Operators of heavy trucks that work in quarries and on unpaved sites need a replacement engine radiator. It must cool the engine at full load, shrug off dust, and be blown clean with an air lance. It stands upright behind the grille, with the fan and shroud behind it. Filling and the pressure cap are at a separate expansion tank. Fitters must be able to drain it in place.

The truck fixes these interfaces. Heights count from the radiator's lowest point.
- The rubber mounts' brackets meet its sides, 772 mm apart over the faces. Each side takes four M8 screws at heights of 200, 260, 760 and 820 mm.
- The shroud takes M8 screws 369 mm either side of the centre, at 170, 510 and 850 mm, on a plane 39 mm behind the mount screws.
- Hoses of 56 mm bore come from the rear: supply at the upper right, return at the lower left, seen from the front. A 16 mm vent hose leaves at the upper left.

The chassis twists on rough ground, and this must not make the radiator leak.

The maker runs general shops for machining, moulding, casting, sheet metal, tube work, welding and coating. Its brazing furnace has 900 x 600 x 600 mm of room. It buys standard hardware, coil, bar and seals from the trade.

| Target | Value |
|---|---|
| Volume | 20,000 a year |
| Room, height x width x depth with hose necks | 1,120 x 860 x 140 mm |
| Heat shed at 480 L/min, 8 m/s air, 70 K between inlets | 130 kW or more |
| Pressure | 1 bar in service, 2 bar rated, no leak |
| Temperature | -40 to +110 °C |
| Road shock when full | 5 g vertical, 3 g sideways |
| Dry mass | 20 kg at most |
| Factory cost | 150 dollars at most |

# The design

**What the truck asks**

Full of coolant, a 20 kg radiator weighs somewhat over 25 kg. This design comes out near 25 kg: 18 dry and 6 to 7 of coolant. The shocks are then 25 x 9.81 x 5 = 1.2 kN vertical and 0.74 kN sideways. At 2 bar each large hose pulls on its neck with 0.2 x π/4 x 56² = 490 N.

The furnace and the mounts set the core's face. The mounts leave 772 mm over the sides, and the header's rim, the steel side and the clearance between them take 22.5 mm of that at each edge, so the core is 727 wide. With headers and upright tabs it measures 883 x 756 x 65. It stands on the furnace floor's diagonal: (756 + 65)/√2 = 581 mm of 600, and 883 of 900 in height. The core between the headers is therefore 855 high. At brazing heat the whole grows about 1.4%, to 589 and 895; the jig must still be drawn to fit.

**Getting 130 kW through 0.62 m²**

| Choice | Alternative | Why it loses |
|---|---|---|
| Coolant runs down, tanks above and below | Side tanks | Two 75 mm tanks inside 772 leave tubes of 620; the furnace holds a stack of 860, so the face is 0.53 m² |
| Herringbone fins | Straight fins | About 110 kW, worked below |
| | Louvred fins | Fine slits hold dust against the air lance |
| Tubes 40 deep | Tubes 56 deep | The header's deck widens to 63.5 and bends at 0.2 x 63.5²/(2 x 2.5²) = 65 MPa; soft aluminium yields near 40 |
| Aluminium core | Copper and brass | Tubes and fins weigh 9.5 kg in aluminium, so about 15 kg in copper alloys at half the gauge; steel sides and braces add 5 kg, with tanks and headers still to come |
| Moulded tanks, crimped on | Welded aluminium tanks | Necks, bosses and ribs become separate pieces and welds, against the cost target |

At 8 m/s the face passes 0.62 x 8 x 1.15 x 1.005 = 5.7 kW/K of air. Straight passages of 2.6 mm hydraulic diameter are worth about 62 W/m²K over 30 m², once the fins' and coolant's own resistance is taken off. That sheds 5.7 x 70 x (1 - e^(-0.33)) = 110 kW. Herringbone walls turn the air up and down and keep it mixed, with no slits to clog. I estimate 147 kW, still to be tested.

Each fin is one ribbon of 257 waves. Its walls sway 2 mm in eight legs of 5 mm through the depth.

**Eighty tubes and soft metal**

Eighty flat tubes, 40 x 2 with a 0.38 wall, stand 9 mm apart. They pass 80 x 48.5 = 3,880 mm², so 480 L/min runs at 2.1 m/s.

Brazing leaves the aluminium soft. The fins back the tube faces and run 3.5 mm into each header's hollow. At most 4.9 mm of face stays bare: 0.2 x 4.9²/(2 x 0.38²) = 17 MPa.

The header is 2.5 thick. Taken as a clamped strip, its deck sees 0.2 x 47.5²/(2 x 2.5²) = 36 MPa. At 2.0 thick it would see 56 and yield. Beads between the slots leave a collar round each tube and a funnel to guide it in.

**Holding a nylon tank on an aluminium tray**

Each tank's foot sits on an EPDM ring in the header's groove. The ring is squeezed from 3.6 to 2.6 mm, or 28%. At 2 bar the tank lifts with 743 x 52 x 0.2 = 7.7 kN. Ninety-four tabs share this at 82 N each on average, plus the rubber's push; those under a hose neck carry more. Bending of the soft tabs and hot tank walls must be worked out.

The tabs fold between ribs 15.75 mm apart, which stiffen the tank walls. Three gussets prop each hose neck on the foot against the 490 N.

**A frame against the twist**

Mounts screwed straight into the tanks would send every twist through the tube joints. Steel channels carry the mounts and shroud instead, and form a rectangle with the tanks. Two bolts stiffen each top corner. A diagonal tube on each face makes triangles without closing off the air.

Nylon creeps under a tight bolt, so a steel sleeve takes the clamp force. At 20 N m that is about 12.5 kN on 69 mm², or 181 MPa against a yield of 355. Rubber bushes fill the space between sleeve and boss.

The core hangs from the four top bolts. The bottom tank slides on its bushes in oblong bores, with 2.8 mm for growth and 1.8 mm for shrinkage.

**How each piece is made**

| Piece | Material | Process and what it asks |
|---|---|---|
| Tube, 80 | 3003 brazing sheet | Rolled, seam-welded, cut; one section throughout. Plain as modelled; the inner webs must be folded from the same strip and brazed with the core |
| Fin, 81 | 3003-H14 foil, 0.1 | Ribbon cut, then corrugated between toothed punch and die, closing wave by wave so the foil doesn't tear |
| Side sheet, 2 | 3003 brazing sheet, 2 | Blanked with its cuts, then folded |
| Header, 2 | 3003 brazing sheet, 2.5 | Blanked, drawn, beaded, trimmed, pierced; tabs upright until the tank is in |
| Gasket, 2; bush, 12 | EPDM | Compression-moulded; flash off the sealing faces |
| Tanks | PA6-GF30 as modelled, to be replaced | Injection-moulded; draft, and bosses outside the wet room |
| Sleeve, 6 | S355 tube | Sawn, tumbled, zinc plated |
| Channels | DC01, 2 | Blanked, pierced, folded, powder coated |
| Brace, 2 | S235 tube, 12 x 1.5 | Ends pressed flat, pierced, powder coated |
| Shipping cap, 2 | LDPE | Injection-moulded; strips off its core |

Bought parts are six M8 x 90 flange bolts and nuts, fourteen M8 weld nuts, four stainless blind rivets, and an M10 drain plug with its O-ring.

**Order of assembly**

1. Stack side sheets, fins and tubes, push on both headers, clamp in a jig and braze. Leak-test the core.
2. Lay in the gaskets, press on the tanks and crimp the tabs. Fit the drain plug and test again.
3. Push in bushes and sleeves. Slide on the channels, with weld nuts already in, and fit the bolts slack.
4. Square the frame, rivet the braces, then tighten the bolts.
5. Snap on the caps.

**Check against the brief**

| Target | Result | Verdict |
|---|---|---|
| 20,000 a year | Dies and moulds for the repeated shapes; one core a furnace load, so 26 minutes each at most, run day and night | Furnace cycle to be worked out, then capacity tested in a pilot run |
| Room | 1,016 x 775 x 125 of 1,120 x 860 x 140 mm, caps off | Met |
| Interfaces | Side nuts 200, 260, 760, 820 up; shroud nuts 170, 510, 850 up, 369 out, 39 back; necks 56, vent 16 | Met |
| 130 kW | Estimate 147 kW | To be tested in a wind tunnel |
| 2 bar, no leak | Tube noses yield locally | Not met by the sum; tubes must change, then pass pressure cycles |
| -40 to +110 °C | Growth room 0.9 mm short at the worst build; PA6 tanks weaken in hot glycol | Not met; bottom bores and tank material must change, then to be tested |
| 5 g and 3 g | Brace load 0.74/(2 cos 49.4°) = 0.57 kN; buckles near 1.2 kN, less for its flat ends; each top boss takes 1.2/4 = 0.3 kN | Boss stress to be worked out, then to be tested as a whole |
| 20 kg | 18.0 kg; a doubled web in each tube adds 0.2 | Met |
| 150 dollars | Moulded tanks, crimped joints and folded channels serve it | Not costed; quotes needed |
| Twist, no leak | Braced frame, rubber bushes | Not shown; joint stress to be worked out from the twist, which the buyer must give |
| Dust, air lance | No slits, but bends | To be tested; if dust stays, the fins need a wider pitch |

These are the weak spots. The tube noses, the growth room and the tank material must be cured, as the model below has plain tubes, short bottom bores, PA6 tanks and a PA6 drain plug; the rest stays open:

- **Tube noses.** They carry the pressure on the tube's flat faces. I estimate 80 MPa or more at 2 bar, twice the soft yield. A thicker wall would narrow the coolant's way. Before release the tubes must get inner webs that tie their flat faces together and keep the noses safely below 40 MPa, at a little cost in flow and mass. The first cores with them must then pass pressure cycling.
- **Headers.** The decks have little margin at the slots' ends. The slots must enter the sum, and the sheet be thickened if it passes 40 MPa.
- **Growth.** With core and tanks at 110 °C and the frame still at -40 °C, the difference is 1.8 + 0.2 + 0.7 = 2.7 mm. The nominal room of 2.8 covers it. A build 1 mm out leaves the bushes to take 0.9 mm, so the oblong bores must reach 1 mm nearer the core.
- **Air loss.** I estimate 330 Pa at 8 m/s, the price of the herringbone. The channel flanges also shade the outermost fin column on each side. The buyer must say if the fan manages this.
- **Tank material.** PA6-GF30 loses strength in hot glycol. A tank that splits scalds whoever stands near, so both, and the bought drain plug with them, must be of hydrolysis-stabilised PA66-GF30, the usual choice for radiators. It costs somewhat more, and must itself pass the ageing tests before release.
- **Draining.** The rear plug drains the tank in place. About 40 ml stays in the hollow by the outlet until the lower hose comes off.

design.py (build123d, millimetres) builds the pieces and their assembly, and ends with product, the parts list, where each made piece names the folder of its shop programs. Its other words: bodies: what moves as one, the first standing still; joins: how the copies of a body hold; joints: a tree, each at 0 in the pose drawn; loose: taken away before the rest moves; flexible: thin and springy; order: each copy with the way it comes from, and how far; show: about six seconds of the product at work; stands: false if it is held, hung or bolted down; mounted: what a wall, door or bench holds; set: formed after fitting; comes_out: pulls right out; part_of: the larger machine; yearly: how many are made in a year; spec: the ratings, loads, sizes and flows of such a product.

FILE: design.py
"""Heavy-truck downflow radiator: brazed aluminium core, crimped nylon tanks, braced steel frame."""
import math

from build123d import *


# Core
CORE_H, TUBES, TUBE_PITCH = 855, 80, 9
CORE_Z = 80  # the lower header above the floor
CORE_D, TUBE_T, TUBE_WALL, TUBE_END = 40, 2, 0.38, 10  # one row of flat tubes that run on into the headers
TUBE_R = 0.8  # each round nose is rolled as two bends
FIN_FOIL, FIN_END = 0.1, 0.4  # the fins run into each header's hollow, this near to its beads, and back the tubes' faces
FIN_WAVES = 257  # one unbroken serpentine fills each column
FIN_CREST = 0.7  # the land that is brazed to a tube; the folds' small radii are left out
FIN_LEGS, FIN_SWAY = 8, 2  # herringbone in place of louvres: the walls sway up and down through the core's depth and stir the air
SIDE_W, SIDE_T, SIDE_LEG, SIDE_SHORT = 45, 2, 10, 60  # the legs end short, clear of rivets and bracket bolts
TONGUE_W, TONGUE_END = 34, 8.5  # brazed in a slot of the header, like a tube
RELIEF_AT, RELIEF_W, RELIEF_SLANT, RELIEF_GAP = 112, 2, 20, 6  # two expansion cuts near the inlet end

# Header and seal; heights here and on the tanks count from the header's core face
RIM_H = 11.5
HEADER_T, HEADER_R = 2.5, 1.25  # thick enough for 2 bar as it comes soft from the furnace
DECK_L, DECK_W, DECK_R, DECK_H = 738.5, 47.5, 6, 7.6  # the raised field that holds the tubes
GROOVE, FOOT_PLAY = 6, 0.35  # the crimp takes up this play
SLOT_PLAY = 0.05  # braze gap round a tube and a tongue
FUNNEL_W, FUNNEL_L, FUNNEL_H, FUNNEL_ANGLE = 5.5, 37, 1.2, 34  # beads between the slots leave a collar round each, and a funnel under it
TAB_W, TAB_REACH, TAB_R, END_TABS = 11, 3.9, 1.25, 2
GASKET_W, GASKET_H, GASKET_SET = 4.2, 3.6, 2.6  # 50 Shore A: free section, and height when crimped

# Both tanks
WALL, WEB, LEAN, DRAFT, RIB_DRAFT = 3.5, 3, 2.5, 1.5, 0.6
SHOULDER_R, END_R = 15, 9
STEP, KNEE_H = 2, 10  # the wall steps in over the deck and leaves a ledge for the tabs; the ends lean from this height
POCKET_BACK = 1.7  # cored cells end this far in front of the middle
RIBS, RIB_PITCH, RIB_T, RIB_H = 46, 15.75, 2.8, 3
BOSS_D, BOSS_L, BOSS_BORE, BORE_DRAFT, STAY_W = 22, 68.7, 15, 1.1, 36
GROWTH, SHRINK, STACK = 2, 1, 1  # the bottom tank slides this far on its bushes: hot, in frost, and either way as built
NECK_D, NECK_BEAD, NECK_BORE, BEAD_L = 56, 58.5, 49.2, 7  # for a 56 mm coolant hose
NECK_H, NECK_ROOT, NECK_STOP, NECK_END = 45.5, 58.7, 30.5, 78  # a crimping finger 4.5 thick slides in under it from the rear
NECK_GUSSETS, NECK_BLEND = 3, 5  # these ribs deepen from the foot's edge to the hose's stop

# Top tank
TOP_ROOF = [(-316, 30), (-304, 58.5), (292, 58.5), (316, 30)]  # x and height: level with the vent, it ducks under the bolts
TOP_END_H, TOP_END_LEAN = 28, 40
WINDOW_W, WINDOW_H = 31, 44  # the outer bosses are forked, so that the crimping punch comes down on the end tabs
GRID_FRONT, GRID_END, GRID_H, SHELVES = 33.5, 309, 67.5, (29, 47)
PANEL_RIBS, PANEL_FOOT, PANEL_LOW, PANEL_SEAM = (3, 11), 25, 58.5, 0.4  # the smooth panel spans these ribs
PAD_RIB, INLET_RIB = 14, 34  # the top cell after the first is closed
LUG_X, LUG_TOP, LUG_FOOT, LUG_H = -193, 19, 41, 81
VENT_X, VENT_H, VENT_RISE = -387.5, 59, 8  # the middle of its mouth, and its slant
VENT_D, VENT_BEAD, VENT_COLLAR, VENT_SEAT, VENT_ROOT = 16, 18.5, 20, 22, 10  # for a 16 mm hose to the expansion tank
STEM_X, STEM_END, STEM_H = -340, -293, 55.5  # its stem passes over the inner bolt to the tank's highest line
VENT_BORE = [(-390, 58.5, 13), (STEM_X, STEM_H, 6), (STEM_END, STEM_H, 5.2)]  # x, height, diameter: the floor is level, so that the core pin draws

# Bottom tank; it is turned over about y, so its +x is the product's left
BOTTOM_ROOF = [(-346, 51), (-225, 63), (209, 63), (227, 70), (266, 70), (302, 41)]
BOTTOM_END_H, BOTTOM_END_LEAN = 34, 16
OUTLET_RIB, GUARD_H = 38, 74
SKID_FRONT, SKID_H = 8, 80  # further back the guard ribs stand lower than the outlet and its cap
BRACKET = [(275, 34), (357, 34), (357, 66), (318, 72), (275, 72)]
BRACKET_FRONT, BRACKET_RIB_H = 25, 51
SOCKET_RIB, SOCKET_H, SOCKET_MOUTH, SOCKET_PAD, PAD_H = 41, 56.5, 8.5, 25, 1
SOCKET_D, SOCKET_L = 7, 22  # a blind boss for an 8 mm thread-forming screw
DRAIN_AT, DRAIN_BOSS, DRAIN_FACE, DRAIN_ROOT = (189, 54), 20, 46, 10  # level with the tank's floor
DRAIN_D, DRAIN_PITCH, DRAIN_L = 10, 1.25, 23  # M10 x 1.25 port, gripped over two diameters
ORING_BORE, ORING_CORD, ORING_SEAT_D, ORING_SEAT_H = 10, 2, 15.2, 1.55

# Frame
FRAME_W, FLANGE, CHANNEL_Z = 772, 33, 14
FRAME_D, SHEET, SHEET_R, EDGE_R = 78, 2, 2, 3
BOLT_X, INNER_X = 372, 324
TOP_BOLT_H, LEFT_BOLT_H, RIGHT_BOLT_H, BOTTOM_BOLT_H = 23, 42, 47, 51
LEFT_TOP, RIGHT_TOP, RIGHT_PEAK = 57, 33, 67
GUSSET_X, GUSSET_IN, GUSSET_R, EAR_X, EAR_R = 312, 317, 20, 321, 10
SPARE_HOLES = (53, 129)  # for the truck's own brackets
MOUNT_Z = (200, 260, 760, 820)  # M8 nuts in each web take the brackets of the truck's rubber mounts, two low and two high
SHROUD_X, SHROUD_Z = 369, (170, 510, 850)  # M8 nuts in each rear flange take the fan shroud
WELD_NUT_HEX, WELD_NUT_H, PILOT_D, PILOT_H, PILOT_HOLE = 14, 6.5, 10.4, 0.9, 10.5  # DIN 929 M8, for screws that enter 16 at most
VENT_NOTCH_W, VENT_NOTCH_H = 34, 18  # room for the vent hose in the left web
BOLT_D, BOLT_PITCH, BOLT_HOLE, HEX, COLLAR_T = 8, 1.25, 9, 13, 1.2  # M8
BOLT_HEAD, BOLT_COLLAR, BOLT_THREAD = 8.1, 18, 22  # DIN 6921
NUT_H, NUT_COLLAR = 8, 17.9  # DIN 6923; its locking teeth are left out
BOLT_L, SLEEVE_D, SLEEVE_WALL = 90, 13, 2  # for 20 N m on the bolt
SLEEVE_L = 73.5  # the coated channel slides over it; the bolt then draws the flanges home
BUSH_D, BUSH_L, BUSH_BORE, BUSH_RIM, BUSH_RIM_H = 16.7, 13, 12.8, 21, 3  # 70 Shore A, drawn free: its rim is squeezed by a fifth
BRACE_D, BRACE_WALL, BRACE_FLAT = 12, 1.5, 100
UPPER_TIP, LOWER_TIP = 10, 16  # from each rivet to the tube's end
JOGGLE = BRACE_D / 2 - BRACE_WALL  # the upper flat steps behind the flange at its root, not halfway: the bender presses only plane flats
WEEP_D, WEEP_IN = 3, 25  # two holes toward the core drain the tube
RIVET_D, RIVET_HEAD, RIVET_RIM, RIVET_CROWN, RIVET_BULB, MANDREL = 6.4, 13.4, 0.94, 2.7, 9.3, 3.9
RIVET_HOLE = 6.7  # the powder coat closes it to the rivet's 6.5 to 6.6
CAP_WALL, CAP_DEPTH, CAP_BRIM = 1.2, 14, 65
CAP_CATCH, PULL_W, PULL_L = 0.15, 20, 18  # a light catch behind the bead, and a tab to peel the cap off by

CORE_TOP = CORE_Z + CORE_H
FIN_L, FIN_H = CORE_H + 2 * (DECK_H - HEADER_T - FUNNEL_H - FIN_END), TUBE_PITCH - TUBE_T
FIN_PITCH = (FIN_L - FIN_SWAY) / (2 * FIN_WAVES)
CORE_W = (TUBES + 1) * TUBE_PITCH - TUBE_T
FOOT_Z, FOOT_TOP = HEADER_T + GASKET_SET, RIM_H - HEADER_T
FOLD_Z = FOOT_TOP - TAB_R
TANK_X, TANK_Y = DECK_L / 2 + FOOT_PLAY - STEP + WALL, DECK_W / 2 + FOOT_PLAY - STEP + WALL
INSIDE, EDGE, BEND_W = FRAME_D - 2 * SHEET, FRAME_W / 2 - FLANGE, SHEET + SHEET_R
FLAT_T, FLAT_W = 2 * BRACE_WALL, math.pi * (BRACE_D - BRACE_WALL) / 2 + BRACE_WALL
GRIP = SHEET + FLAT_T
TUBE_X = [(k - (TUBES - 1) / 2) * TUBE_PITCH for k in range(TUBES)]
FIN_X = [(k - TUBES / 2) * TUBE_PITCH for k in range(TUBES + 1)]
SLOTS = [(x, TUBE_T, CORE_D, TUBE_R) for x in TUBE_X] + [(way * (CORE_W + SIDE_T) / 2, SIDE_T, TONGUE_W, SLOT_PLAY) for way in (-1, 1)]
RIB_X = [(k - (RIBS - 1) / 2) * RIB_PITCH for k in range(RIBS)]
CELL_X = [x + RIB_PITCH / 2 for x in RIB_X[:-1]]
TOP = (TOP_ROOF, TOP_END_H, TOP_END_LEAN)
BOTTOM = (BOTTOM_ROOF, BOTTOM_END_H, BOTTOM_END_LEAN)
INLET, OUTLET, SOCKET = (RIB_X[INLET_RIB], NECK_H), (RIB_X[OUTLET_RIB], NECK_H), (RIB_X[SOCKET_RIB], SOCKET_H)
VENT = Plane((VENT_X, 0, VENT_H), x_dir=(0, 1, 0), z_dir=Vector(1, 0, 0).rotate(Axis.Y, VENT_RISE))
TOP_BOSSES = [(-BOLT_X, TOP_BOLT_H), (-INNER_X, LEFT_BOLT_H), (INNER_X, RIGHT_BOLT_H), (BOLT_X, TOP_BOLT_H)]
BOTTOM_BOSSES = [(-BOLT_X, BOTTOM_BOLT_H), (BOLT_X, BOTTOM_BOLT_H)]
BOLTS = [(x, CORE_TOP + h) for x, h in TOP_BOSSES] + [(x, CORE_Z - h) for x, h in BOTTOM_BOSSES]
RIVETS = [(-370, CORE_TOP - 20), (336, CORE_Z + 11)]
BRACE_SPAN = math.dist(*RIVETS)
BRACE_SLANT = math.degrees((GRIP - JOGGLE) / BRACE_SPAN)  # from behind the left flange to the face of the right one
WEEPS = (BRACE_FLAT - UPPER_TIP + WEEP_IN, BRACE_SPAN + LOWER_TIP - BRACE_FLAT - WEEP_IN)
# The free edge of each flange from the bottom up: distance from the middle, height, corner radius
LEFT_EDGE = [(EDGE, CHANNEL_Z, EDGE_R), (EDGE, CORE_TOP - 50, GUSSET_R), (GUSSET_IN, CORE_TOP + 18, GUSSET_R),
             (GUSSET_IN, CORE_TOP + 34, SHEET), (GUSSET_X, CORE_TOP + 34, SHEET), (GUSSET_X, CORE_TOP + LEFT_TOP, 2 * EDGE_R)]
RIGHT_EDGE = [(EDGE, CHANNEL_Z, EDGE_R), (EDGE, CORE_Z - 32, EDGE_R), (EAR_X, CORE_Z - 7, EAR_R), (EAR_X, CORE_Z + 22, EAR_R), (EDGE, CORE_Z + 39, EDGE_R),
              (EDGE, CORE_TOP - 38, GUSSET_R), (GUSSET_IN, CORE_TOP - 4, GUSSET_R), (GUSSET_IN, CORE_TOP + 32, SHEET),
              (GUSSET_X, CORE_TOP + 32, SHEET), (GUSSET_X, CORE_TOP + RIGHT_PEAK, EDGE_R), (FRAME_W / 2 - 2 * BEND_W, CORE_TOP + RIGHT_TOP, EDGE_R)]
UP = (Align.CENTER, Align.CENTER, Align.MIN)


def tan(degrees):
    return math.tan(math.radians(degrees))


def make_tube():
    """Rolled from clad strip; its welded seam is drawn closed."""
    with BuildPart() as tube:
        with BuildSketch():
            RectangleRounded(TUBE_T, CORE_D, TUBE_R)
            RectangleRounded(TUBE_T - 2 * TUBE_WALL, CORE_D - 2 * TUBE_WALL, TUBE_R - TUBE_WALL, mode=Mode.SUBTRACT)
        extrude(amount=CORE_H + 2 * TUBE_END)
    return tube.part


def zigzag(side, sway=0):
    """The corners of a fin's upper (side = 1) or lower face (-1), moved along x by sway."""
    mitre = FIN_FOIL / 2 * math.tan(math.atan2(FIN_H - FIN_FOIL, FIN_PITCH - FIN_CREST) / 2)
    corners = []
    for k in range(2 * FIN_WAVES + 1):
        way = 1 if k % 2 else -1
        half, z = FIN_CREST / 2 + side * way * mitre, (way * (FIN_H - FIN_FOIL) + side * FIN_FOIL) / 2
        corners += [(k * FIN_PITCH + sway + u, z) for u in (-half, half)]
    return [(0, z), *corners[1:-1], (FIN_L, z)]


def herringbone(even, odd):
    """A body through the core's depth whose section goes to and fro between two outlines."""
    with BuildPart() as body:
        for k in range(FIN_LEGS + 1):
            with BuildSketch(Plane.XZ.offset(CORE_D * (k / FIN_LEGS - 0.5))):
                Polygon(*(odd if k % 2 else even), align=None)
        loft(ruled=True)
    return body.part


def make_fin():
    """A serpentine of foil along x, whose crests touch the tubes on both sides."""
    return herringbone(*(zigzag(-1, sway) + zigzag(1, sway)[::-1] for sway in (0, FIN_SWAY)))


def relief(way, reach):
    """The outline of an expansion cut: square through one leg from y = way * reach, then slanted across the web."""
    y = TONGUE_W / 2
    line = [(RELIEF_GAP / 2 + min(v, y) * tan(RELIEF_SLANT), v) for v in (reach, y, -y)]
    sides = [(u + RELIEF_W / 2, v) for u, v in line] + [(u - RELIEF_W / 2, v) for u, v in line[::-1]]
    return [(RELIEF_AT + way * u, way * v) for u, v in sides]


def make_side_sheet():
    """A U along x that closes the outermost fins, inlet end at x = 0. The thin link between its two cuts yields as the core grows."""
    with BuildPart() as sheet:
        with Locations((CORE_H / 2, 0)):
            Box(CORE_H + 2 * TONGUE_END, TONGUE_W, SIDE_T, align=UP)
        with BuildSketch(Plane.YZ.offset(SIDE_SHORT)) as section:
            Rectangle(SIDE_W, SIDE_LEG, align=(Align.CENTER, Align.MIN))
            fillet(section.vertices().group_by(Axis.Y)[0], 2 * SIDE_T)
            with Locations((0, SIDE_T + SIDE_LEG)):
                RectangleRounded(SIDE_W - 2 * SIDE_T, 2 * SIDE_LEG, SIDE_T, mode=Mode.SUBTRACT)
        extrude(amount=CORE_H - 2 * SIDE_SHORT)
        with BuildSketch():
            for way in (-1, 1):
                Polygon(*relief(way, SIDE_W), align=None)
        extrude(amount=SIDE_LEG, both=True, mode=Mode.SUBTRACT)
    return sheet.part


def tray(grow, top):
    """All that lies on the tank's side of the header's upper face (grow = 0) or its lower face (grow = HEADER_T)."""
    out, deck = GROOVE + grow, DECK_H - grow
    with BuildPart() as room:
        with BuildSketch(Plane.XY.offset(HEADER_T - grow)):
            RectangleRounded(DECK_L + 2 * out, DECK_W + 2 * out, DECK_R + out)
        extrude(amount=top - HEADER_T + grow)
        with BuildSketch():
            RectangleRounded(DECK_L - 2 * grow, DECK_W - 2 * grow, DECK_R - grow)
        extrude(amount=deck, mode=Mode.SUBTRACT)
        fillet(room.faces().filter_by(Plane.XY).sort_by(Axis.Z)[1].edges(), HEADER_R + HEADER_T - grow)
        fillet(room.edges().group_by(Axis.Z)[0], HEADER_R + grow)
    return room.part


def beads(grow):
    """The beads between the slots, sunk from the deck's upper face (grow = 0) or standing on its lower face (grow = HEADER_T)."""
    wider = grow * tan(FUNNEL_ANGLE / 2)
    with BuildPart() as bead:
        with Locations((0, 0, DECK_H - grow)):
            Box(FUNNEL_W + 2 * wider, FUNNEL_L + 2 * wider, 2 * FUNNEL_H)  # the die's small radii are left out
        chamfer(bead.edges().group_by(Axis.Z)[0], FUNNEL_H / tan(FUNNEL_ANGLE), FUNNEL_H, reference=bead.faces().sort_by(Axis.Z)[0])
    return [Pos(x, 0) * bead.part for x in FIN_X]


def make_header(crimped=True):
    """A grooved tray whose tabs are drawn in against the tank's foot and folded over it, one between each two ribs."""
    flat = TAB_REACH - FOOT_PLAY - TAB_R
    with BuildPart() as tab:
        with BuildSketch(Plane.YZ):
            if crimped:
                with Locations((-FOOT_PLAY - TAB_R, 0)):
                    Circle(TAB_R + HEADER_T)
                    Circle(TAB_R, mode=Mode.SUBTRACT)
                    Rectangle(RIM_H, RIM_H, align=Align.MIN, mode=Mode.INTERSECT)
                with Locations((-TAB_REACH, TAB_R)):
                    Rectangle(flat, HEADER_T, align=Align.MIN)
            else:
                Rectangle(HEADER_T, (TAB_R + HEADER_T / 2) * math.pi / 2 + flat, align=Align.MIN)
        extrude(amount=TAB_W / 2, both=True)
    side = [Location((x, DECK_W / 2 + GROOVE, FOLD_Z)) for x in CELL_X]
    end = [Location((DECK_L / 2 + GROOVE, (k - (END_TABS - 1) / 2) * RIB_PITCH, FOLD_Z), -90) for k in range(END_TABS)]
    with BuildPart() as header:
        add(tray(HEADER_T, FOLD_Z))
        add(tray(0, RIM_H), mode=Mode.SUBTRACT)
        with PolarLocations(0, 2), Locations(*side, *end):
            add(tab.part)
        add(beads(HEADER_T))
        add(beads(0), mode=Mode.SUBTRACT)
        with BuildSketch():
            for x, thick, wide, r in SLOTS:
                with Locations((x, 0)):
                    RectangleRounded(thick + 2 * SLOT_PLAY, wide + 2 * SLOT_PLAY, r + SLOT_PLAY)
        extrude(amount=DECK_H, mode=Mode.SUBTRACT)
    return header.part


def make_gasket():
    """An endless ring of elliptical section, drawn free; it hugs the groove's inner wall."""
    with BuildSketch() as middle:
        RectangleRounded(DECK_L + GASKET_W, DECK_W + GASKET_W, DECK_R + GASKET_W / 2)
    path = middle.wire()
    with BuildPart() as gasket:
        with BuildSketch(Plane(path @ 0, x_dir=(path % 0).cross(Vector(0, 0, 1)), z_dir=path % 0)):
            Ellipse(GASKET_W / 2, GASKET_H / 2)
        sweep(path=path)
    return gasket.part


def trough(shape, grow):
    """A tank's outside (grow = 0), its room (-WALL) or the crests of its hoop ribs (RIB_H), lofted through arches."""
    roof, end_h, end_lean = shape
    rows = [(-TANK_X, end_h), *roof, (TANK_X, end_h)]
    slopes = [math.atan2(b[1] - a[1], b[0] - a[0]) for a, b in zip(rows, rows[1:])]
    half, end = TANK_Y + grow, TANK_X + grow
    with BuildPart() as body:
        for (x, h), a, b in zip(rows, slopes[:1] + slopes, slopes + slopes[-1:]):
            mitre = grow / math.cos((a - b) / 2)
            x = math.copysign(end + 1, x) if abs(x) == TANK_X else x - mitre * math.sin((a + b) / 2)
            h += mitre * math.cos((a + b) / 2)
            side, eave = half - (h - FOOT_Z) * tan(LEAN), h - half * tan(DRAFT)
            with BuildSketch(Plane.YZ.offset(x)) as arch:
                Polygon((-half, FOOT_Z), (half, FOOT_Z), (side, eave), (0, h), (-side, eave), align=None)
                fillet(arch.vertices().group_by(Axis.Y)[1], SHOULDER_R + grow)
        loft(ruled=True)
        knee = KNEE_H + grow * tan(end_lean / 2)
        for z in (FOOT_Z, knee, LUG_H):  # the ends lean in, and are rounded and crowned
            tip, y = end - (z - FOOT_Z) * tan(RIB_DRAFT) - max(z - knee, 0) * tan(end_lean), half + 1
            x = tip - y * tan(RIB_DRAFT)
            with BuildSketch(Plane.XY.offset(z)) as plan:
                Polygon((-x, -y), (x, -y), (tip, 0), (x, y), (-x, y), (-tip, 0), align=None)
                fillet([v for v in plan.vertices() if abs(v.Y) > 1], END_R + grow)
        loft(ruled=True, mode=Mode.INTERSECT)
    return body.part


def wet_room(shape):
    """A tank's inside, which widens in the foot to pass over the header's deck."""
    with BuildPart() as room:
        with BuildSketch(Plane.XY.offset(FOOT_Z)):
            RectangleRounded(DECK_L + 2 * FOOT_PLAY, DECK_W + 2 * FOOT_PLAY, DECK_R + FOOT_PLAY)
        extrude(amount=KNEE_H - FOOT_Z, taper=math.degrees(math.atan2(STEP, FOOT_TOP - FOOT_Z)))
        add(trough(shape, -WALL))
    return room.part


def rib_plates(bottom=FOOT_TOP):
    """Upright plates across a tank, which thin toward its front and rear."""
    edge = RIB_T / 2 - DECK_W * tan(RIB_DRAFT)
    with BuildPart() as plates:
        with BuildSketch(Plane.XY.offset(bottom)):
            with GridLocations(RIB_PITCH, 0, RIBS, 1):
                Polygon((-edge, -DECK_W), (edge, -DECK_W), (RIB_T / 2, 0), (edge, DECK_W), (-edge, DECK_W), (-RIB_T / 2, 0), align=None)
        extrude(amount=LUG_H)
    return plates.part


def pockets(places, front, back, floor):
    """Cells that open away from the core, behind a smooth face at y = -front."""
    with BuildPart() as cells:
        with BuildSketch(Plane.XY.offset(LUG_H)):
            with Locations([(x, -back) for x in places]):
                Rectangle(RIB_PITCH - RIB_T, front - WEB - back + 0.5, align=(Align.CENTER, Align.MAX))
        extrude(amount=floor - LUG_H, taper=RIB_DRAFT)
    return cells.part


def bosses(places, d, taper, oblong=False):
    """Bolt bosses or their bores, drafted from the middle; oblong ones let the core grow and shrink."""
    with BuildPart() as pins:
        with BuildSketch(Plane.XZ):
            with Locations([(x, h - oblong * (GROWTH - SHRINK) / 2) for x, h in places]):
                SlotOverall(d + GROWTH + SHRINK + 2 * STACK, d, rotation=90) if oblong else Circle(d / 2)
        extrude(amount=BOSS_L / 2, both=True, taper=taper)
    return pins.part

def stays(places):
    """Plates across a tank that tie each boss to its roof or end."""
    with BuildPart() as plates:
        with BuildSketch(Plane.XZ):
            for x, h in places:
                foot = (max(RIB_X[0], min(x, RIB_X[-1])), TOP_BOLT_H)
                with Locations(Location(foot, math.degrees(math.atan2(h - foot[1], x - foot[0])))):
                    Rectangle(math.dist((x, h), foot), WALL, align=(Align.MIN, Align.CENTER))
        extrude(amount=STAY_W / 2, both=True, taper=RIB_DRAFT)
    return plates.part


def window(way):
    """The gap between the two cheeks at one end of the top tank; it widens outward."""
    with BuildPart() as gap:
        with BuildSketch(Plane((way * (INNER_X + 1), 0, FOLD_Z), x_dir=(0, way, 0), z_dir=(way, 0, 0))):
            Rectangle(WINDOW_W, WINDOW_H - FOLD_Z, align=(Align.CENTER, Align.MIN))
        extrude(amount=2 * FRAME_D, taper=-RIB_DRAFT)
    return gap.part


def neck(at):
    """A hose neck to the rear, with its stop shoulder and bead."""
    r, bead, root = NECK_D / 2, NECK_BEAD / 2, NECK_ROOT / 2
    with BuildPart() as pipe:
        with BuildSketch():
            Polygon((0, -WEB / 2), (root + NECK_STOP * tan(RIB_DRAFT), -WEB / 2), (root, NECK_STOP), (r, NECK_STOP + WEB), (r, NECK_END - BEAD_L),
                    (bead, NECK_END - BEAD_L + 1), (bead, NECK_END - BEAD_L / 2), (r - 0.5, NECK_END), (0, NECK_END), align=None)
        revolve(axis=Axis.Y)
    return Pos(at[0], 0, at[1]) * pipe.part


def neck_gussets(at):
    """Prop a neck on the foot, between the header's tabs, so that its root doesn't bend under the hose's pull."""
    r, stop, edge, back = NECK_D / 2, NECK_STOP + WEB, DECK_W / 2 + GROOVE - FOOT_PLAY, TANK_Y - STEP
    with BuildPart() as gussets:
        with BuildSketch(Plane((at[0], 0, at[1]))) as section:
            Polygon((r - 1, back), (NECK_H, back), (NECK_H, edge), (NECK_H - FOOT_TOP, edge), (r, stop), (r - 1, stop), align=None)
            fillet(section.vertices().sort_by_distance((NECK_H - FOOT_TOP, edge, 0))[0], NECK_BLEND)
        revolve(axis=Axis((at[0], 0, at[1]), (0, 1, 0)))
        with Locations((at[0], 0)):
            Box(NECK_GUSSETS * RIB_PITCH, 2 * NECK_END, NECK_H, align=UP, mode=Mode.INTERSECT)
        add(rib_plates(FOLD_Z), mode=Mode.INTERSECT)
    return gussets.part


def rear_face(at, y):
    """A plane on the rear of a tank that looks into it."""
    return Plane((at[0], y, at[1]), x_dir=(1, 0, 0), z_dir=(0, -1, 0))


def neck_bore(at):
    with BuildPart() as hole:
        with BuildSketch(rear_face(at, NECK_END)):
            Circle(NECK_BORE / 2)
        extrude(amount=NECK_END - WEB / 2, taper=RIB_DRAFT)
    return hole.part


def across(x, h):
    """A plane about a point at height h, which looks toward +x."""
    return Plane.YZ.offset(x).shift_origin((x, 0, h))


def vent_nipple():
    """A slanted hose seat between a bead and a collar, on a stem that narrows toward the tank."""
    r, bead, collar = VENT_D / 2, VENT_BEAD / 2, VENT_COLLAR / 2
    with BuildPart() as pipe:
        with BuildSketch(Plane(VENT.origin, x_dir=VENT.z_dir, z_dir=VENT.x_dir)):
            Polygon((0, 0), (VENT_SEAT + 2, 0), (VENT_SEAT + 2, collar), (VENT_SEAT, collar), (VENT_SEAT, r),
                    (BEAD_L, r), (BEAD_L / 2, bead), (1, bead), (0, bead - 0.5), align=None)
        revolve(axis=Axis(VENT.origin, VENT.z_dir))
        for plane, d in ((VENT.offset(VENT_SEAT + 1), VENT_D), (across(STEM_X, STEM_H), VENT_ROOT), (across(STEM_END + WEB, STEM_H), VENT_ROOT - 0.5)):
            with BuildSketch(plane):
                Circle(d / 2)
        loft(ruled=True)
    return pipe.part


def vent_bore():
    with BuildPart() as hole:
        for x, h, d in VENT_BORE:
            with BuildSketch(across(x, h)):
                Circle(d / 2)
        loft(ruled=True)
    return hole.part


def drain_bore(d):
    with BuildPart() as hole:
        with Locations(rear_face(DRAIN_AT, DRAIN_FACE)):
            Cylinder(d / 2, DRAIN_FACE - DRAIN_ROOT, align=UP)
            Cylinder(ORING_SEAT_D / 2, ORING_SEAT_H, align=UP)
    return hole.part


def tank_foot():
    """The flange that sits on the gasket."""
    out = GROOVE - FOOT_PLAY
    with BuildPart() as foot:
        with BuildSketch(Plane.XY.offset(FOOT_Z)):
            RectangleRounded(DECK_L + 2 * out, DECK_W + 2 * out, DECK_R + out)
        extrude(amount=FOOT_TOP - FOOT_Z)
        fillet(foot.edges().group_by(Axis.Z)[-1], TAB_R)
        chamfer(foot.edges().group_by(Axis.Z)[0], 1.3, 0.3)
    return foot.part


def top_tank_outside():
    """The top tank before its room and ports are hollowed out."""
    first, last = PANEL_RIBS
    left, right, front = RIB_X[first] - RIB_T / 2 - 0.4, RIB_X[last] + RIB_T / 2 + 0.4, GRID_FRONT - PANEL_SEAM
    with BuildPart() as tank:
        # ribs: square in front, hoops behind
        with BuildSketch(Plane.XZ):
            Polygon((left, FOLD_Z), (GRID_END, FOLD_Z), (GRID_END, GRID_H - 1), (right, GRID_H - 1), (left, PANEL_LOW - 1), align=None)
        extrude(amount=GRID_FRONT)
        add(trough(TOP, RIB_H))
        add(rib_plates(), mode=Mode.INTERSECT)
        # shelves of the grid
        with BuildSketch(Plane.XZ):
            with Locations([(RIB_X[last], h) for h in (*SHELVES, GRID_H - RIB_T / 2)]):
                Rectangle(GRID_END - RIB_X[last], RIB_T, align=(Align.MIN, Align.CENTER))
        extrude(amount=GRID_FRONT, taper=RIB_DRAFT)
        # smooth panel and closed cell, cored out from above
        with BuildSketch(Plane.XZ):
            Polygon((left, PANEL_FOOT), (right, PANEL_FOOT), (right, GRID_H + 0.5), (left, PANEL_LOW), align=None)
            with Locations((CELL_X[PAD_RIB], SHELVES[1])):
                Rectangle(RIB_PITCH, GRID_H - SHELVES[1] - 1, align=(Align.CENTER, Align.MIN))
        extrude(amount=front, taper=RIB_DRAFT)
        add(top_pockets(), mode=Mode.SUBTRACT)
        # spine, which rises to the lug and props the vent
        with BuildSketch(Plane.XZ) as spine:
            Polygon((-INNER_X, TOP_BOLT_H), (INNER_X, TOP_BOLT_H), TOP_BOSSES[2], (GRID_END, GRID_H - 1), (LUG_X + LUG_FOOT, GRID_H - 1), (LUG_X + LUG_TOP, LUG_H),
                    (LUG_X, LUG_H), (LUG_X - EDGE_R, GRID_H - 2), (left, PANEL_LOW - 1), (VENT_X + VENT_SEAT + 2, STEM_H - VENT_ROOT / 2), TOP_BOSSES[1], align=None)
            fillet(spine.vertices().group_by(Axis.Y)[-1], EDGE_R)
        extrude(amount=WEB / 2, both=True)
        # each outer boss is two ears, on cheeks that run to the inner boss
        outer, inner = TOP_BOSSES[::3], TOP_BOSSES[1:3]
        with BuildSketch(Plane.XZ):
            for (x, h), (root, _) in zip(outer, inner):
                Polygon((root, h - WALL), (x, h - WALL), (x, h + BOSS_D / 2 - 1), (root, LEFT_BOLT_H), align=None)
        extrude(amount=WINDOW_W / 2 + WALL + 0.5, both=True, taper=RIB_DRAFT)
        add(bosses(outer, BOSS_D, RIB_DRAFT))
        add([window(-1), window(1)], mode=Mode.SUBTRACT)
        add([tank_foot(), trough(TOP, 0), neck(INLET), neck_gussets(INLET), vent_nipple()])
        # inner bosses and all four bores, outside the wet room
        add([stays(inner), bosses(inner, BOSS_D, RIB_DRAFT)])
        add(bosses(TOP_BOSSES, BOSS_BORE, -BORE_DRAFT), mode=Mode.SUBTRACT)
    return tank.part


def top_pockets():
    """The cells behind the smooth panel, the first one clear of the vent, and behind the closed cell."""
    first, last = PANEL_RIBS
    front, floor = GRID_FRONT - PANEL_SEAM, PANEL_FOOT + WEB
    return [pockets([CELL_X[first] - 2 * RIB_T, CELL_X[first]], front, VENT_ROOT / 2 + 1, floor), pockets(CELL_X[first + 1:last], front, POCKET_BACK, floor),
            pockets([CELL_X[PAD_RIB]], front, POCKET_BACK, SHELVES[1] + RIB_T / 2)]


def make_top_tank():
    with BuildPart() as tank:
        add(top_tank_outside())
        add([wet_room(TOP), neck_bore(INLET), vent_bore()], mode=Mode.SUBTRACT)
    return tank.part


def bottom_pockets():
    """The cells behind the bracket; the socket's boss stands between the first two."""
    beside = (SOCKET_D + RIB_PITCH - RIB_T) / 2 + WALL
    cells = [SOCKET[0] - beside, *(SOCKET[0] + beside + k * RIB_PITCH for k in range(4))]
    return [pockets(cells, BRACKET_FRONT, POCKET_BACK, BRACKET[0][1] + WEB),
            pockets([SOCKET[0] - WALL, SOCKET[0] + WALL], BRACKET_FRONT - 0.5, POCKET_BACK + 0.5, SOCKET_H + SOCKET_D / 2 + WALL)]


def bottom_tank_outside():
    """The bottom tank before its room and ports are hollowed out."""
    with BuildPart() as tank:
        # ribs: hoops, three deep ones that guard the outlet, two that run out on the bracket
        with BuildSketch(Plane.YZ.offset(CELL_X[OUTLET_RIB - 2])):
            Polygon((-TANK_Y, GUARD_H / 2), (0, GUARD_H / 2), (0, SKID_H), (-SKID_FRONT, SKID_H - 0.2), (-TANK_Y, GUARD_H), align=None)
        extrude(amount=3 * RIB_PITCH)
        with BuildSketch(Plane.YZ.offset(CELL_X[SOCKET_RIB + 1])):
            Polygon((0, RIM_H), (0, BRACKET_RIB_H), (1 - BRACKET_FRONT, BRACKET_RIB_H), (-TANK_Y - RIB_H + 1, BRACKET_RIB_H - RIB_PITCH), (-TANK_Y - RIB_H + 1, RIM_H), align=None)
        extrude(amount=2 * RIB_PITCH)
        add(trough(BOTTOM, RIB_H))
        add(rib_plates(), mode=Mode.INTERSECT)
        # bracket with the socket's pad
        with BuildSketch(Plane.XZ):
            Polygon(*BRACKET, align=None)
        extrude(amount=BRACKET_FRONT, taper=RIB_DRAFT)
        add(bottom_pockets(), mode=Mode.SUBTRACT)
        with BuildSketch(Plane.XZ.offset(BRACKET_FRONT)):
            with Locations(SOCKET):
                Circle(SOCKET_PAD / 2)
        extrude(amount=PAD_H, taper=20)
        add([tank_foot(), trough(BOTTOM, 0), neck(OUTLET), neck_gussets(OUTLET)])
        with Locations(Plane((SOCKET[0], -BRACKET_FRONT - PAD_H, SOCKET_H), z_dir=(0, 1, 0))):
            Cone(SOCKET_D / 2, SOCKET_D / 2 - SOCKET_L * tan(RIB_DRAFT), SOCKET_L, align=UP, mode=Mode.SUBTRACT)
            Cone(SOCKET_MOUTH / 2, SOCKET_D / 2 - 0.5, WEB, align=UP, mode=Mode.SUBTRACT)
        with BuildSketch(rear_face(DRAIN_AT, DRAIN_FACE)):
            Circle(DRAIN_BOSS / 2)
        extrude(amount=DRAIN_FACE, taper=-RIB_DRAFT)
        # bolt bosses with oblong bores, each on a gusset and a stay
        for x, h in BOTTOM_BOSSES:
            with BuildSketch(Plane.XZ):
                Polygon((x, h), (math.copysign(RIB_X[-1], x), TOP_BOLT_H), (math.copysign(RIB_X[-2], x), h - WALL), align=None)
            extrude(amount=WEB / 2, both=True)
        add([stays(BOTTOM_BOSSES), bosses(BOTTOM_BOSSES, BOSS_D, RIB_DRAFT, oblong=True)])
        add(bosses(BOTTOM_BOSSES, BOSS_BORE, -BORE_DRAFT, oblong=True), mode=Mode.SUBTRACT)
    return tank.part


def bottom_room():
    """The bottom tank's inside, with a finger that cores out the root of the socket's boss."""
    foot = BRACKET[0][1]
    with BuildPart() as room:
        with BuildSketch(Plane.XY.offset(foot)):
            with Locations((SOCKET[0], -WALL)):
                RectangleRounded(SOCKET_D, BRACKET_FRONT - WALL - 4.5, 1, align=(Align.CENTER, Align.MAX))
        extrude(amount=SOCKET_H - SOCKET_D / 2 - WALL - foot, taper=RIB_DRAFT)
        add(wet_room(BOTTOM))
    return room.part


def make_bottom_tank():
    with BuildPart() as tank:
        add(bottom_tank_outside())
        add([bottom_room(), neck_bore(OUTLET), drain_bore(DRAIN_D)], mode=Mode.SUBTRACT)
    return tank.part


def channel_holes(side):
    """Distance from the middle, height and diameter of the holes in each flange."""
    holes = [(x, z, BOLT_HOLE) for x, z in BOLTS] + [(x, z, RIVET_HOLE) for x, z in RIVETS] + [(-BOLT_X, z, BOLT_HOLE) for z in SPARE_HOLES]
    return [(abs(x), z, d) for x, z, d in holes if x * side > 0]


def nut_seats(side):
    """Where weld nuts lie inside a channel's web and rear flange."""
    web = [Plane((-SHEET, 0, z), z_dir=(-1, 0, 0)) for z in MOUNT_Z]
    return web + [Plane((SHROUD_X - FRAME_W / 2, side * INSIDE / 2, z), z_dir=(0, -side, 0)) for z in SHROUD_Z]


def channel(side, edge):
    """A U with its web at x = 0 and its flanges toward -x."""
    top, corners = edge[-1][1], [(x - FRAME_W / 2, z) for x, z, r in edge]
    with BuildPart() as u:
        with BuildSketch():
            with Locations((-FRAME_D, 0)):
                RectangleRounded(2 * FRAME_D, FRAME_D, BEND_W)
                RectangleRounded(2 * FRAME_D - 2 * SHEET, INSIDE, SHEET_R, mode=Mode.SUBTRACT)
        extrude(amount=CORE_TOP + LUG_H)
        with BuildSketch(Plane.XZ) as flange:  # the rear flange repeats the front one
            Polygon((SHEET, top), *corners[::-1], (SHEET, CHANNEL_Z), align=None)
            for corner, (x, z, r) in zip(corners, edge):
                fillet(flange.vertices().sort_by_distance((*corner, 0))[0], r)
            for x, z, d in channel_holes(side):
                with Locations((x - FRAME_W / 2, z)):
                    Circle(d / 2, mode=Mode.SUBTRACT)
        extrude(amount=FRAME_D, both=True, mode=Mode.INTERSECT)
        with Locations(nut_seats(side)):
            Hole(PILOT_HOLE / 2, 2 * SHEET)
        if side < 0:
            with BuildSketch(Plane.YZ):
                with Locations((0, top)):
                    RectangleRounded(VENT_NOTCH_W, 2 * VENT_NOTCH_H, 2 * EDGE_R)
            extrude(amount=-SHEET, mode=Mode.SUBTRACT)
    return u.part


def make_left_channel():
    return channel(-1, LEFT_EDGE)


def make_right_channel():
    return channel(1, RIGHT_EDGE)


def make_brace():
    """One tube, pressed flat at both ends and joggled at the upper one; x counts from the upper rivet, and the core lies toward -z."""
    start, end, blend = -UPPER_TIP, BRACE_SPAN + LOWER_TIP, 1.2 * BRACE_D
    with BuildPart() as brace:
        for tip, way, z in ((start, 1, -JOGGLE), (end, -1, 0)):
            root = across(tip + way * BRACE_FLAT, z)
            with BuildSketch(root):
                SlotOverall(FLAT_W, FLAT_T)
            extrude(amount=-way * BRACE_FLAT)
            with BuildSketch(root):
                SlotOverall(FLAT_W, FLAT_T)
            with BuildSketch(Plane.YZ.offset(tip + way * (BRACE_FLAT + blend))):
                Circle(BRACE_D / 2)
            loft()
        with BuildSketch(Plane.YZ.offset(start + BRACE_FLAT + blend)):
            Circle(BRACE_D / 2)
            Circle(BRACE_D / 2 - BRACE_WALL, mode=Mode.SUBTRACT)
        extrude(amount=end - start - 2 * (BRACE_FLAT + blend))
        with Locations((0, 0), (BRACE_SPAN, 0)):
            Hole(RIVET_HOLE / 2)
        with Locations([(x, 0, -BRACE_D / 2) for x in WEEPS]):
            Cylinder(WEEP_D / 2, BRACE_D / 2, mode=Mode.SUBTRACT)
    return brace.part


def make_sleeve():
    """Takes a bolt's clamp force between the flanges, so that the nylon boss carries none."""
    with BuildPart() as sleeve:
        Cylinder(SLEEVE_D / 2, SLEEVE_L)
        Hole(SLEEVE_D / 2 - SLEEVE_WALL)
    return sleeve.part


def make_bush():
    """Holds a sleeve in a boss without play. Its rim lies on the boss at z = 0, and is bevelled for the channel to slide on."""
    bore, tip = BUSH_BORE / 2, BUSH_D / 2 - BUSH_L * tan(BORE_DRAFT)
    with BuildPart() as bush:
        with BuildSketch(Plane.XZ):
            Polygon((bore, -BUSH_L), (tip, -BUSH_L), (BUSH_D / 2, 0), (BUSH_RIM / 2, 0), (BUSH_RIM / 2, BUSH_RIM_H), (bore, BUSH_RIM_H), align=None)
        revolve(axis=Axis.Z)
        ends = bush.faces().filter_by(Plane.XY).sort_by(Axis.Z)
        chamfer(ends[-1].outer_wire().edges(), 1)
        chamfer(bush.edges().group_by(Axis.Z)[0], 0.5)
    return bush.part


def make_cap():
    """A shipping cap that snaps over a neck's bead; its floor lies on the neck's end at z = 0."""
    r, catch = NECK_BEAD / 2, NECK_BEAD / 2 - CAP_CATCH
    mouth = r + CAP_DEPTH * tan(1)
    inside = [(0, 0), (catch - 0.1, 0), (r + 0.03, BEAD_L / 2), (r + 0.08, BEAD_L - 1), (catch, BEAD_L - 0.35), (catch, BEAD_L + 0.3), (r + 0.15, BEAD_L + 2), (mouth, CAP_DEPTH)]
    outside = [(CAP_BRIM / 2, CAP_DEPTH), (CAP_BRIM / 2, CAP_DEPTH - CAP_WALL), (mouth + CAP_WALL, CAP_DEPTH - CAP_WALL), (r + CAP_WALL, -CAP_WALL), (0, -CAP_WALL)]
    with BuildPart() as cap:
        with BuildSketch(Plane.XZ) as section:
            Polygon(*inside, *outside, align=None)
            fillet(section.vertices().sort_by_distance((*outside[3], 0))[0], CAP_WALL)
        revolve(axis=Axis.Z)
        with BuildSketch(Plane.XY.offset(CAP_DEPTH)):
            with Locations((0, -CAP_BRIM / 2)):
                RectangleRounded(PULL_W, 2 * PULL_L, 2 * EDGE_R)
            Circle(mouth + CAP_WALL, mode=Mode.SUBTRACT)
        extrude(amount=-CAP_WALL)
    return cap.part


def flanged_hexagon(height, collar):
    with BuildPart() as head:
        with BuildSketch():
            RegularPolygon(HEX / 2, 6, major_radius=False)
        extrude(amount=height)
        Cone(0.475 * HEX + height * tan(60), 0.475 * HEX, height, align=UP, mode=Mode.INTERSECT)
        Cylinder(collar / 2, COLLAR_T, align=UP)
        with Locations((0, 0, COLLAR_T)):
            Cone(collar / 2, 0.475 * HEX, COLLAR_T, align=UP)
    return head.part


def make_bolt():
    with BuildPart() as bolt:
        add(flanged_hexagon(BOLT_HEAD, BOLT_COLLAR))
        with Locations((0, 0, -BOLT_L)):
            Cylinder(BOLT_D / 2, BOLT_L, align=UP)
        chamfer(bolt.edges().group_by(Axis.Z)[0], 0.9)
    return bolt.part


def make_nut():
    with BuildPart() as nut:
        add(flanged_hexagon(NUT_H, NUT_COLLAR))
        Hole(BOLT_D / 2)
    return nut.part


def make_weld_nut():
    """Its pilot centres it in the sheet's hole; the three projections melt away."""
    with BuildPart() as nut:
        with BuildSketch():
            RegularPolygon(WELD_NUT_HEX / 2, 6, major_radius=False)
        extrude(amount=WELD_NUT_H - PILOT_H)
        Cylinder(PILOT_D / 2, 2 * PILOT_H)
        Hole(BOLT_D / 2)
    return nut.part

def make_rivet():
    """A blind rivet as set, with its mandrel broken off in the head."""
    r, tail = RIVET_D / 2, -GRIP - RIVET_D
    with BuildPart() as rivet:
        with BuildSketch(Plane.XZ):
            with BuildLine():
                Polyline((RIVET_HEAD / 2, RIVET_RIM), (RIVET_HEAD / 2, 0), (r, 0), (r, -GRIP))
                Spline((r, -GRIP), (RIVET_BULB / 2, -GRIP - 0.4 * RIVET_D), (r, tail), tangents=((1, 0), (-0.2, -1)))
                Polyline((r, tail), (0, tail), (0, RIVET_CROWN - 1), (MANDREL / 2, RIVET_CROWN - 1), (MANDREL / 2, RIVET_CROWN))
                RadiusArc((MANDREL / 2, RIVET_CROWN), (RIVET_HEAD / 2, RIVET_RIM), RIVET_HEAD)
            make_face()
        revolve(axis=Axis.Z)
    return rivet.part


def make_drain_plug():
    with BuildPart() as plug:
        with Locations((0, 0, -DRAIN_L)):
            Cylinder(DRAIN_D / 2, DRAIN_L, align=UP)
        chamfer(plug.edges().group_by(Axis.Z)[0], 1)
        Cylinder(DRAIN_BOSS / 2, WEB, align=UP)
        with BuildSketch():
            RegularPolygon(HEX / 2, 6, major_radius=False)
        extrude(amount=NUT_H)
    return plug.part


def make_o_ring():
    with BuildPart() as ring:
        Torus((ORING_BORE + ORING_CORD) / 2, ORING_CORD / 2)
    return ring.part


if __name__ == "__main__":
    tube, fin, side_sheet, header, gasket, cap = make_tube(), make_fin(), make_side_sheet(), make_header(), make_gasket(), make_cap()
    brace, sleeve, bolt, nut, rivet = make_brace(), make_sleeve(), make_bolt(), make_nut(), make_rivet()
    bush, weld_nut = make_bush(), make_weld_nut()
    left, right = Location((-FRAME_W / 2, 0, 0), (0, 0, 180)), Location((FRAME_W / 2, 0, 0))
    top, bottom = Location((0, 0, CORE_TOP)), Location((0, 0, CORE_Z), (0, 180, 0))
    to_front, to_rear = Rot(X=90), Rot(X=-90)
    (x0, z0), (x1, z1) = RIVETS
    # one brace on each face
    faces = [Plane((x0, way * FRAME_D / 2, z0), x_dir=(x1 - x0, 0, z1 - z0), z_dir=(0, way, 0)).location for way in (-1, 1)]
    drain = bottom * Pos(DRAIN_AT[0], DRAIN_FACE, DRAIN_AT[1]) * to_rear
    assembly = Compound(children=[
        *[Location((x, 0, CORE_Z - TUBE_END)) * tube for x in TUBE_X],  # Tube
        *[Location((x, 0, CORE_Z + (CORE_H - FIN_L) / 2), (0, -90, 0)) * fin for x in FIN_X],  # Fin
        *[Plane((way * CORE_W / 2, 0, CORE_TOP), x_dir=(0, 0, -1), z_dir=(way, 0, 0)).location * side_sheet for way in (-1, 1)],  # Side sheet
        *[end * header for end in (top, bottom)],  # Header
        *[end * Pos(Z=HEADER_T + GASKET_SET / 2) * gasket for end in (top, bottom)],  # Gasket
        top * make_top_tank(),  # Top tank-1
        bottom * make_bottom_tank(),  # Bottom tank-1
        drain * Pos(Z=-ORING_SEAT_H / 2) * make_o_ring(),  # O-ring-1
        drain * make_drain_plug(),  # Drain plug-1
        *[Pos(x, 0, z) * face * Pos(Z=BOSS_L / 2) * bush for face in (to_front, to_rear) for x, z in BOLTS],  # Bush
        *[Pos(x, 0, z) * to_front * sleeve for x, z in BOLTS],  # Sleeve
        left * make_left_channel(),  # Left channel-1
        right * make_right_channel(),  # Right channel-1
        *[place * seat.location * weld_nut for place, side in ((left, -1), (right, 1)) for seat in nut_seats(side)],  # Weld nut
        *[Pos(x, -FRAME_D / 2, z) * to_front * bolt for x, z in BOLTS],  # Bolt
        *[Pos(x, FRAME_D / 2, z) * to_rear * nut for x, z in BOLTS],  # Nut
        *[face * Location((0, 0, JOGGLE - SHEET - FLAT_T / 2), (0, -BRACE_SLANT, 0)) * brace for face in faces],  # Brace
        *[face * Pos(x, 0, z) * rivet for face in faces for x, z in ((0, 0), (BRACE_SPAN, FLAT_T))],  # Rivet
        *[end * Pos(x, NECK_END, h) * to_front * cap for end, (x, h) in ((top, INLET), (bottom, OUTLET))],  # Cap
    ])


def copies(name, count):
    return [f"{name}-{k + 1}" for k in range(count)]


tubes, fins, tanks = copies("Tube", TUBES), copies("Fin", len(FIN_X)), ["Top tank-1", "Bottom tank-1"]
walls, channels = ["Side sheet-1", *tubes, "Side sheet-2"], ["Left channel-1", "Right channel-1"]
bushes, weld_nuts = copies("Bush", 2 * len(BOLTS)), copies("Weld nut", 2 * len(MOUNT_Z + SHROUD_Z))
left_nuts, right_nuts = weld_nuts[:len(weld_nuts) // 2], weld_nuts[len(weld_nuts) // 2:]
inlet, outlet = [INLET[0], NECK_END - BEAD_L, CORE_TOP + NECK_H], [-OUTLET[0], NECK_END - BEAD_L, CORE_Z - NECK_H]
vent = list(VENT.offset(BEAD_L).origin + (0, 0, CORE_TOP))
CLAD, BLACK_COAT = "aluminium 3003 brazing sheet", "#24282a paint"
NYLON, BLACK_NYLON = "PA6-GF30", "#2b3033 plastic"
YELLOW_ZINC = "brass"  # the colour of yellow-passivated zinc
product = {
    "name": "Truck radiator",
    "yearly": 20000,
    "pieces": {
        "Tube": {"folder": "tube", "material": CLAD, "finish": "aluminium"},
        "Fin": {"folder": "fin", "material": "aluminium 3003-H14", "finish": "aluminium"},
        "Side sheet": {"folder": "side_sheet", "material": CLAD, "finish": "aluminium"},
        "Header": {"folder": "header", "material": CLAD, "finish": "aluminium", "set": True},
        "Gasket": {"folder": "gasket", "material": "rubber EPDM", "finish": "black rubber"},
        "Top tank": {"folder": "top_tank", "material": NYLON, "finish": BLACK_NYLON},
        "Bottom tank": {"folder": "bottom_tank", "material": NYLON, "finish": BLACK_NYLON},
        "Bush": {"folder": "bush", "material": "rubber EPDM", "finish": "black rubber"},
        "Sleeve": {"folder": "sleeve", "material": "structural steel S355", "finish": "zinc steel"},
        "Left channel": {"folder": "left_channel", "material": "steel DC01", "finish": BLACK_COAT},
        "Right channel": {"folder": "right_channel", "material": "steel DC01", "finish": BLACK_COAT},
        "Brace": {"folder": "brace", "material": "mild steel S235", "finish": BLACK_COAT},
        "Cap": {"folder": "cap", "material": "LDPE", "finish": "#d2403a plastic", "flexible": True},
        "Bolt": {"bought": "hex flange bolt M8 x 90, class 8.8, yellow zinc plated, DIN 6921", "material": "bolt steel 23MnB4", "finish": YELLOW_ZINC, "grams": 44,
                 "threads": [{"male": True, "d": BOLT_D, "pitch": BOLT_PITCH, "from": [0, 0, BOLT_THREAD - BOLT_L], "to": [0, 0, -BOLT_L]}]},
        "Nut": {"bought": "serrated flange nut M8, class 8, yellow zinc plated, DIN 6923", "material": "bolt steel 23MnB4", "finish": YELLOW_ZINC, "grams": 7,
                "threads": [{"male": False, "d": BOLT_D, "pitch": BOLT_PITCH, "from": [0, 0, 0], "to": [0, 0, NUT_H]}]},
        "Weld nut": {"bought": "hexagon weld nut M8, plain steel, DIN 929", "material": "cold-heading steel C10C", "finish": BLACK_COAT, "grams": 5,
                     "threads": [{"male": False, "d": BOLT_D, "pitch": BOLT_PITCH, "from": [0, 0, -PILOT_H], "to": [0, 0, WELD_NUT_H - PILOT_H]}]},
        "Rivet": {"bought": "stainless blind rivet 6.4 x 12, dome, grip 3 to 6", "material": "stainless steel 304", "finish": "stainless steel", "grams": 5, "set": True},
        "Drain plug": {"bought": "radiator drain plug M10 x 1.25 x 23, nylon, hexagon head 13", "material": NYLON, "finish": "black plastic", "grams": 5,
                       "threads": [{"male": True, "d": DRAIN_D, "pitch": DRAIN_PITCH, "from": [0, 0, -ORING_SEAT_H], "to": [0, 0, -DRAIN_L]}]},
        "O-ring": {"bought": f"ORING {ORING_BORE}x{ORING_CORD}", "material": "rubber EPDM"},
    },
    "bodies": {"radiator": [], "inlet cap": ["Cap-1"], "outlet cap": ["Cap-2"], "plug": ["Drain plug-1"]},
    "joints": [
        *[{"name": name, "type": "slide", "on": "radiator", "moves": name, "at": at, "axis": [0, 1, 0], "range": [0, 60], "loose": True}
          for name, at in (("inlet cap", inlet), ("outlet cap", outlet))],
        {"name": "drain", "type": "screw", "on": "radiator", "moves": "plug", "at": [-DRAIN_AT[0], DRAIN_FACE, CORE_Z - DRAIN_AT[1]], "axis": [0, 1, 0],
         "pitch": DRAIN_PITCH, "range": [0, 360 * DRAIN_L / DRAIN_PITCH], "comes_out": True},
    ],
    "show": [{"move": {"inlet cap": 60, "outlet cap": 60}, "seconds": 2}, {"move": {"drain": 1800}, "seconds": 2}, {"move": {"drain": 0}, "seconds": 2}],
    "joins": [
        *[[fin, walls[k + side], "braze"] for k, fin in enumerate(fins) for side in (0, 1)],
        *[[wall, header, "braze"] for wall in walls for header in copies("Header", 2)],
        *[[header, tank, "crimp"] for header, tank in zip(copies("Header", 2), tanks)],
        *[[nut, channel, "weld"] for channel, nuts in zip(channels, (left_nuts, right_nuts)) for nut in nuts],  # projection-welded before coating
    ],
    "order": [
        {"group": "core", "steps": [
            # fins and tubes are stacked in turn; a jig holds the stack and both headers through the furnace
            {"put": walls[:1]},
            *[{"put": [layer], "from": [1, 0, 0], "travel": 30} for pair in zip(fins, walls[1:]) for layer in pair],
            {"put": ["Header-1"], "from": [0, 0, 1], "travel": 30},
            {"put": ["Header-2"], "from": [0, 0, -1], "travel": 30}]},
        *[{"group": name, "steps": [{"put": [channel]}, {"put": nuts[:len(MOUNT_Z)], "from": [way, 0, 0], "travel": 40},
                                    {"put": nuts[len(MOUNT_Z):], "path": [[0, -10, 0], [way * 40, 0, 0]]}]}
          for name, channel, nuts, way in zip(("left side", "right side"), channels, (left_nuts, right_nuts), (1, -1))],
        {"put": ["@core"]},
        {"put": ["Gasket-1"], "from": [0, 0, 1], "travel": 30},
        {"put": ["Top tank-1"], "from": [0, 0, 1], "travel": 30},
        {"put": ["Gasket-2"], "from": [0, 0, -1], "travel": 30},
        {"put": ["Bottom tank-1"], "from": [0, 0, -1], "travel": 30},
        {"put": ["O-ring-1"], "from": [0, 1, 0], "travel": 50},
        {"put": ["Drain plug-1"], "from": [0, 1, 0], "travel": 60},
        {"put": bushes[:len(BOLTS)], "from": [0, -1, 0], "travel": 30},
        {"put": bushes[len(BOLTS):], "from": [0, 1, 0], "travel": 70},
        {"put": copies("Sleeve", len(BOLTS)), "from": [0, -1, 0], "travel": 90},
        {"put": ["@left side"], "from": [-1, 0, 0], "travel": 100},
        {"put": ["@right side"], "from": [1, 0, 0], "travel": 100},
        {"put": copies("Bolt", len(BOLTS)), "from": [0, -1, 0], "travel": 110},
        {"put": copies("Nut", len(BOLTS)), "from": [0, 1, 0], "travel": 60},  # left slack until the braces are riveted
        {"put": ["Brace-1"], "path": [[38, 0, -30], [0, -40, 0]]},
        {"put": ["Brace-2"], "path": [[38, 0, -30], [0, 80, 0]]},
        {"put": ["Rivet-1", "Rivet-2"], "from": [0, -1, 0], "travel": 30},
        {"put": ["Rivet-3", "Rivet-4"], "from": [0, 1, 0], "travel": 60},
        {"put": copies("Cap", 2), "from": [0, 1, 0], "travel": 30},
    ],
    "stands": False,
    "mounted": channels,  # the truck's own rubber mounts are bolted to the nuts in the webs
    "part_of": "truck cooling system",
    "spec": {
        "size": [FRAME_W, None, CORE_TOP + LUG_H],
        "grams": 18000,
        "loads": [{"in": tank, "bar": 2} for tank in tanks],
        "flows": [
            {"of": "coolant", "bar": 2, "in": inlet, "out": outlet, "bore": 48},
            {"of": "coolant", "bar": 2, "in": inlet, "out": vent, "bore": 5},
        ],
    },
}
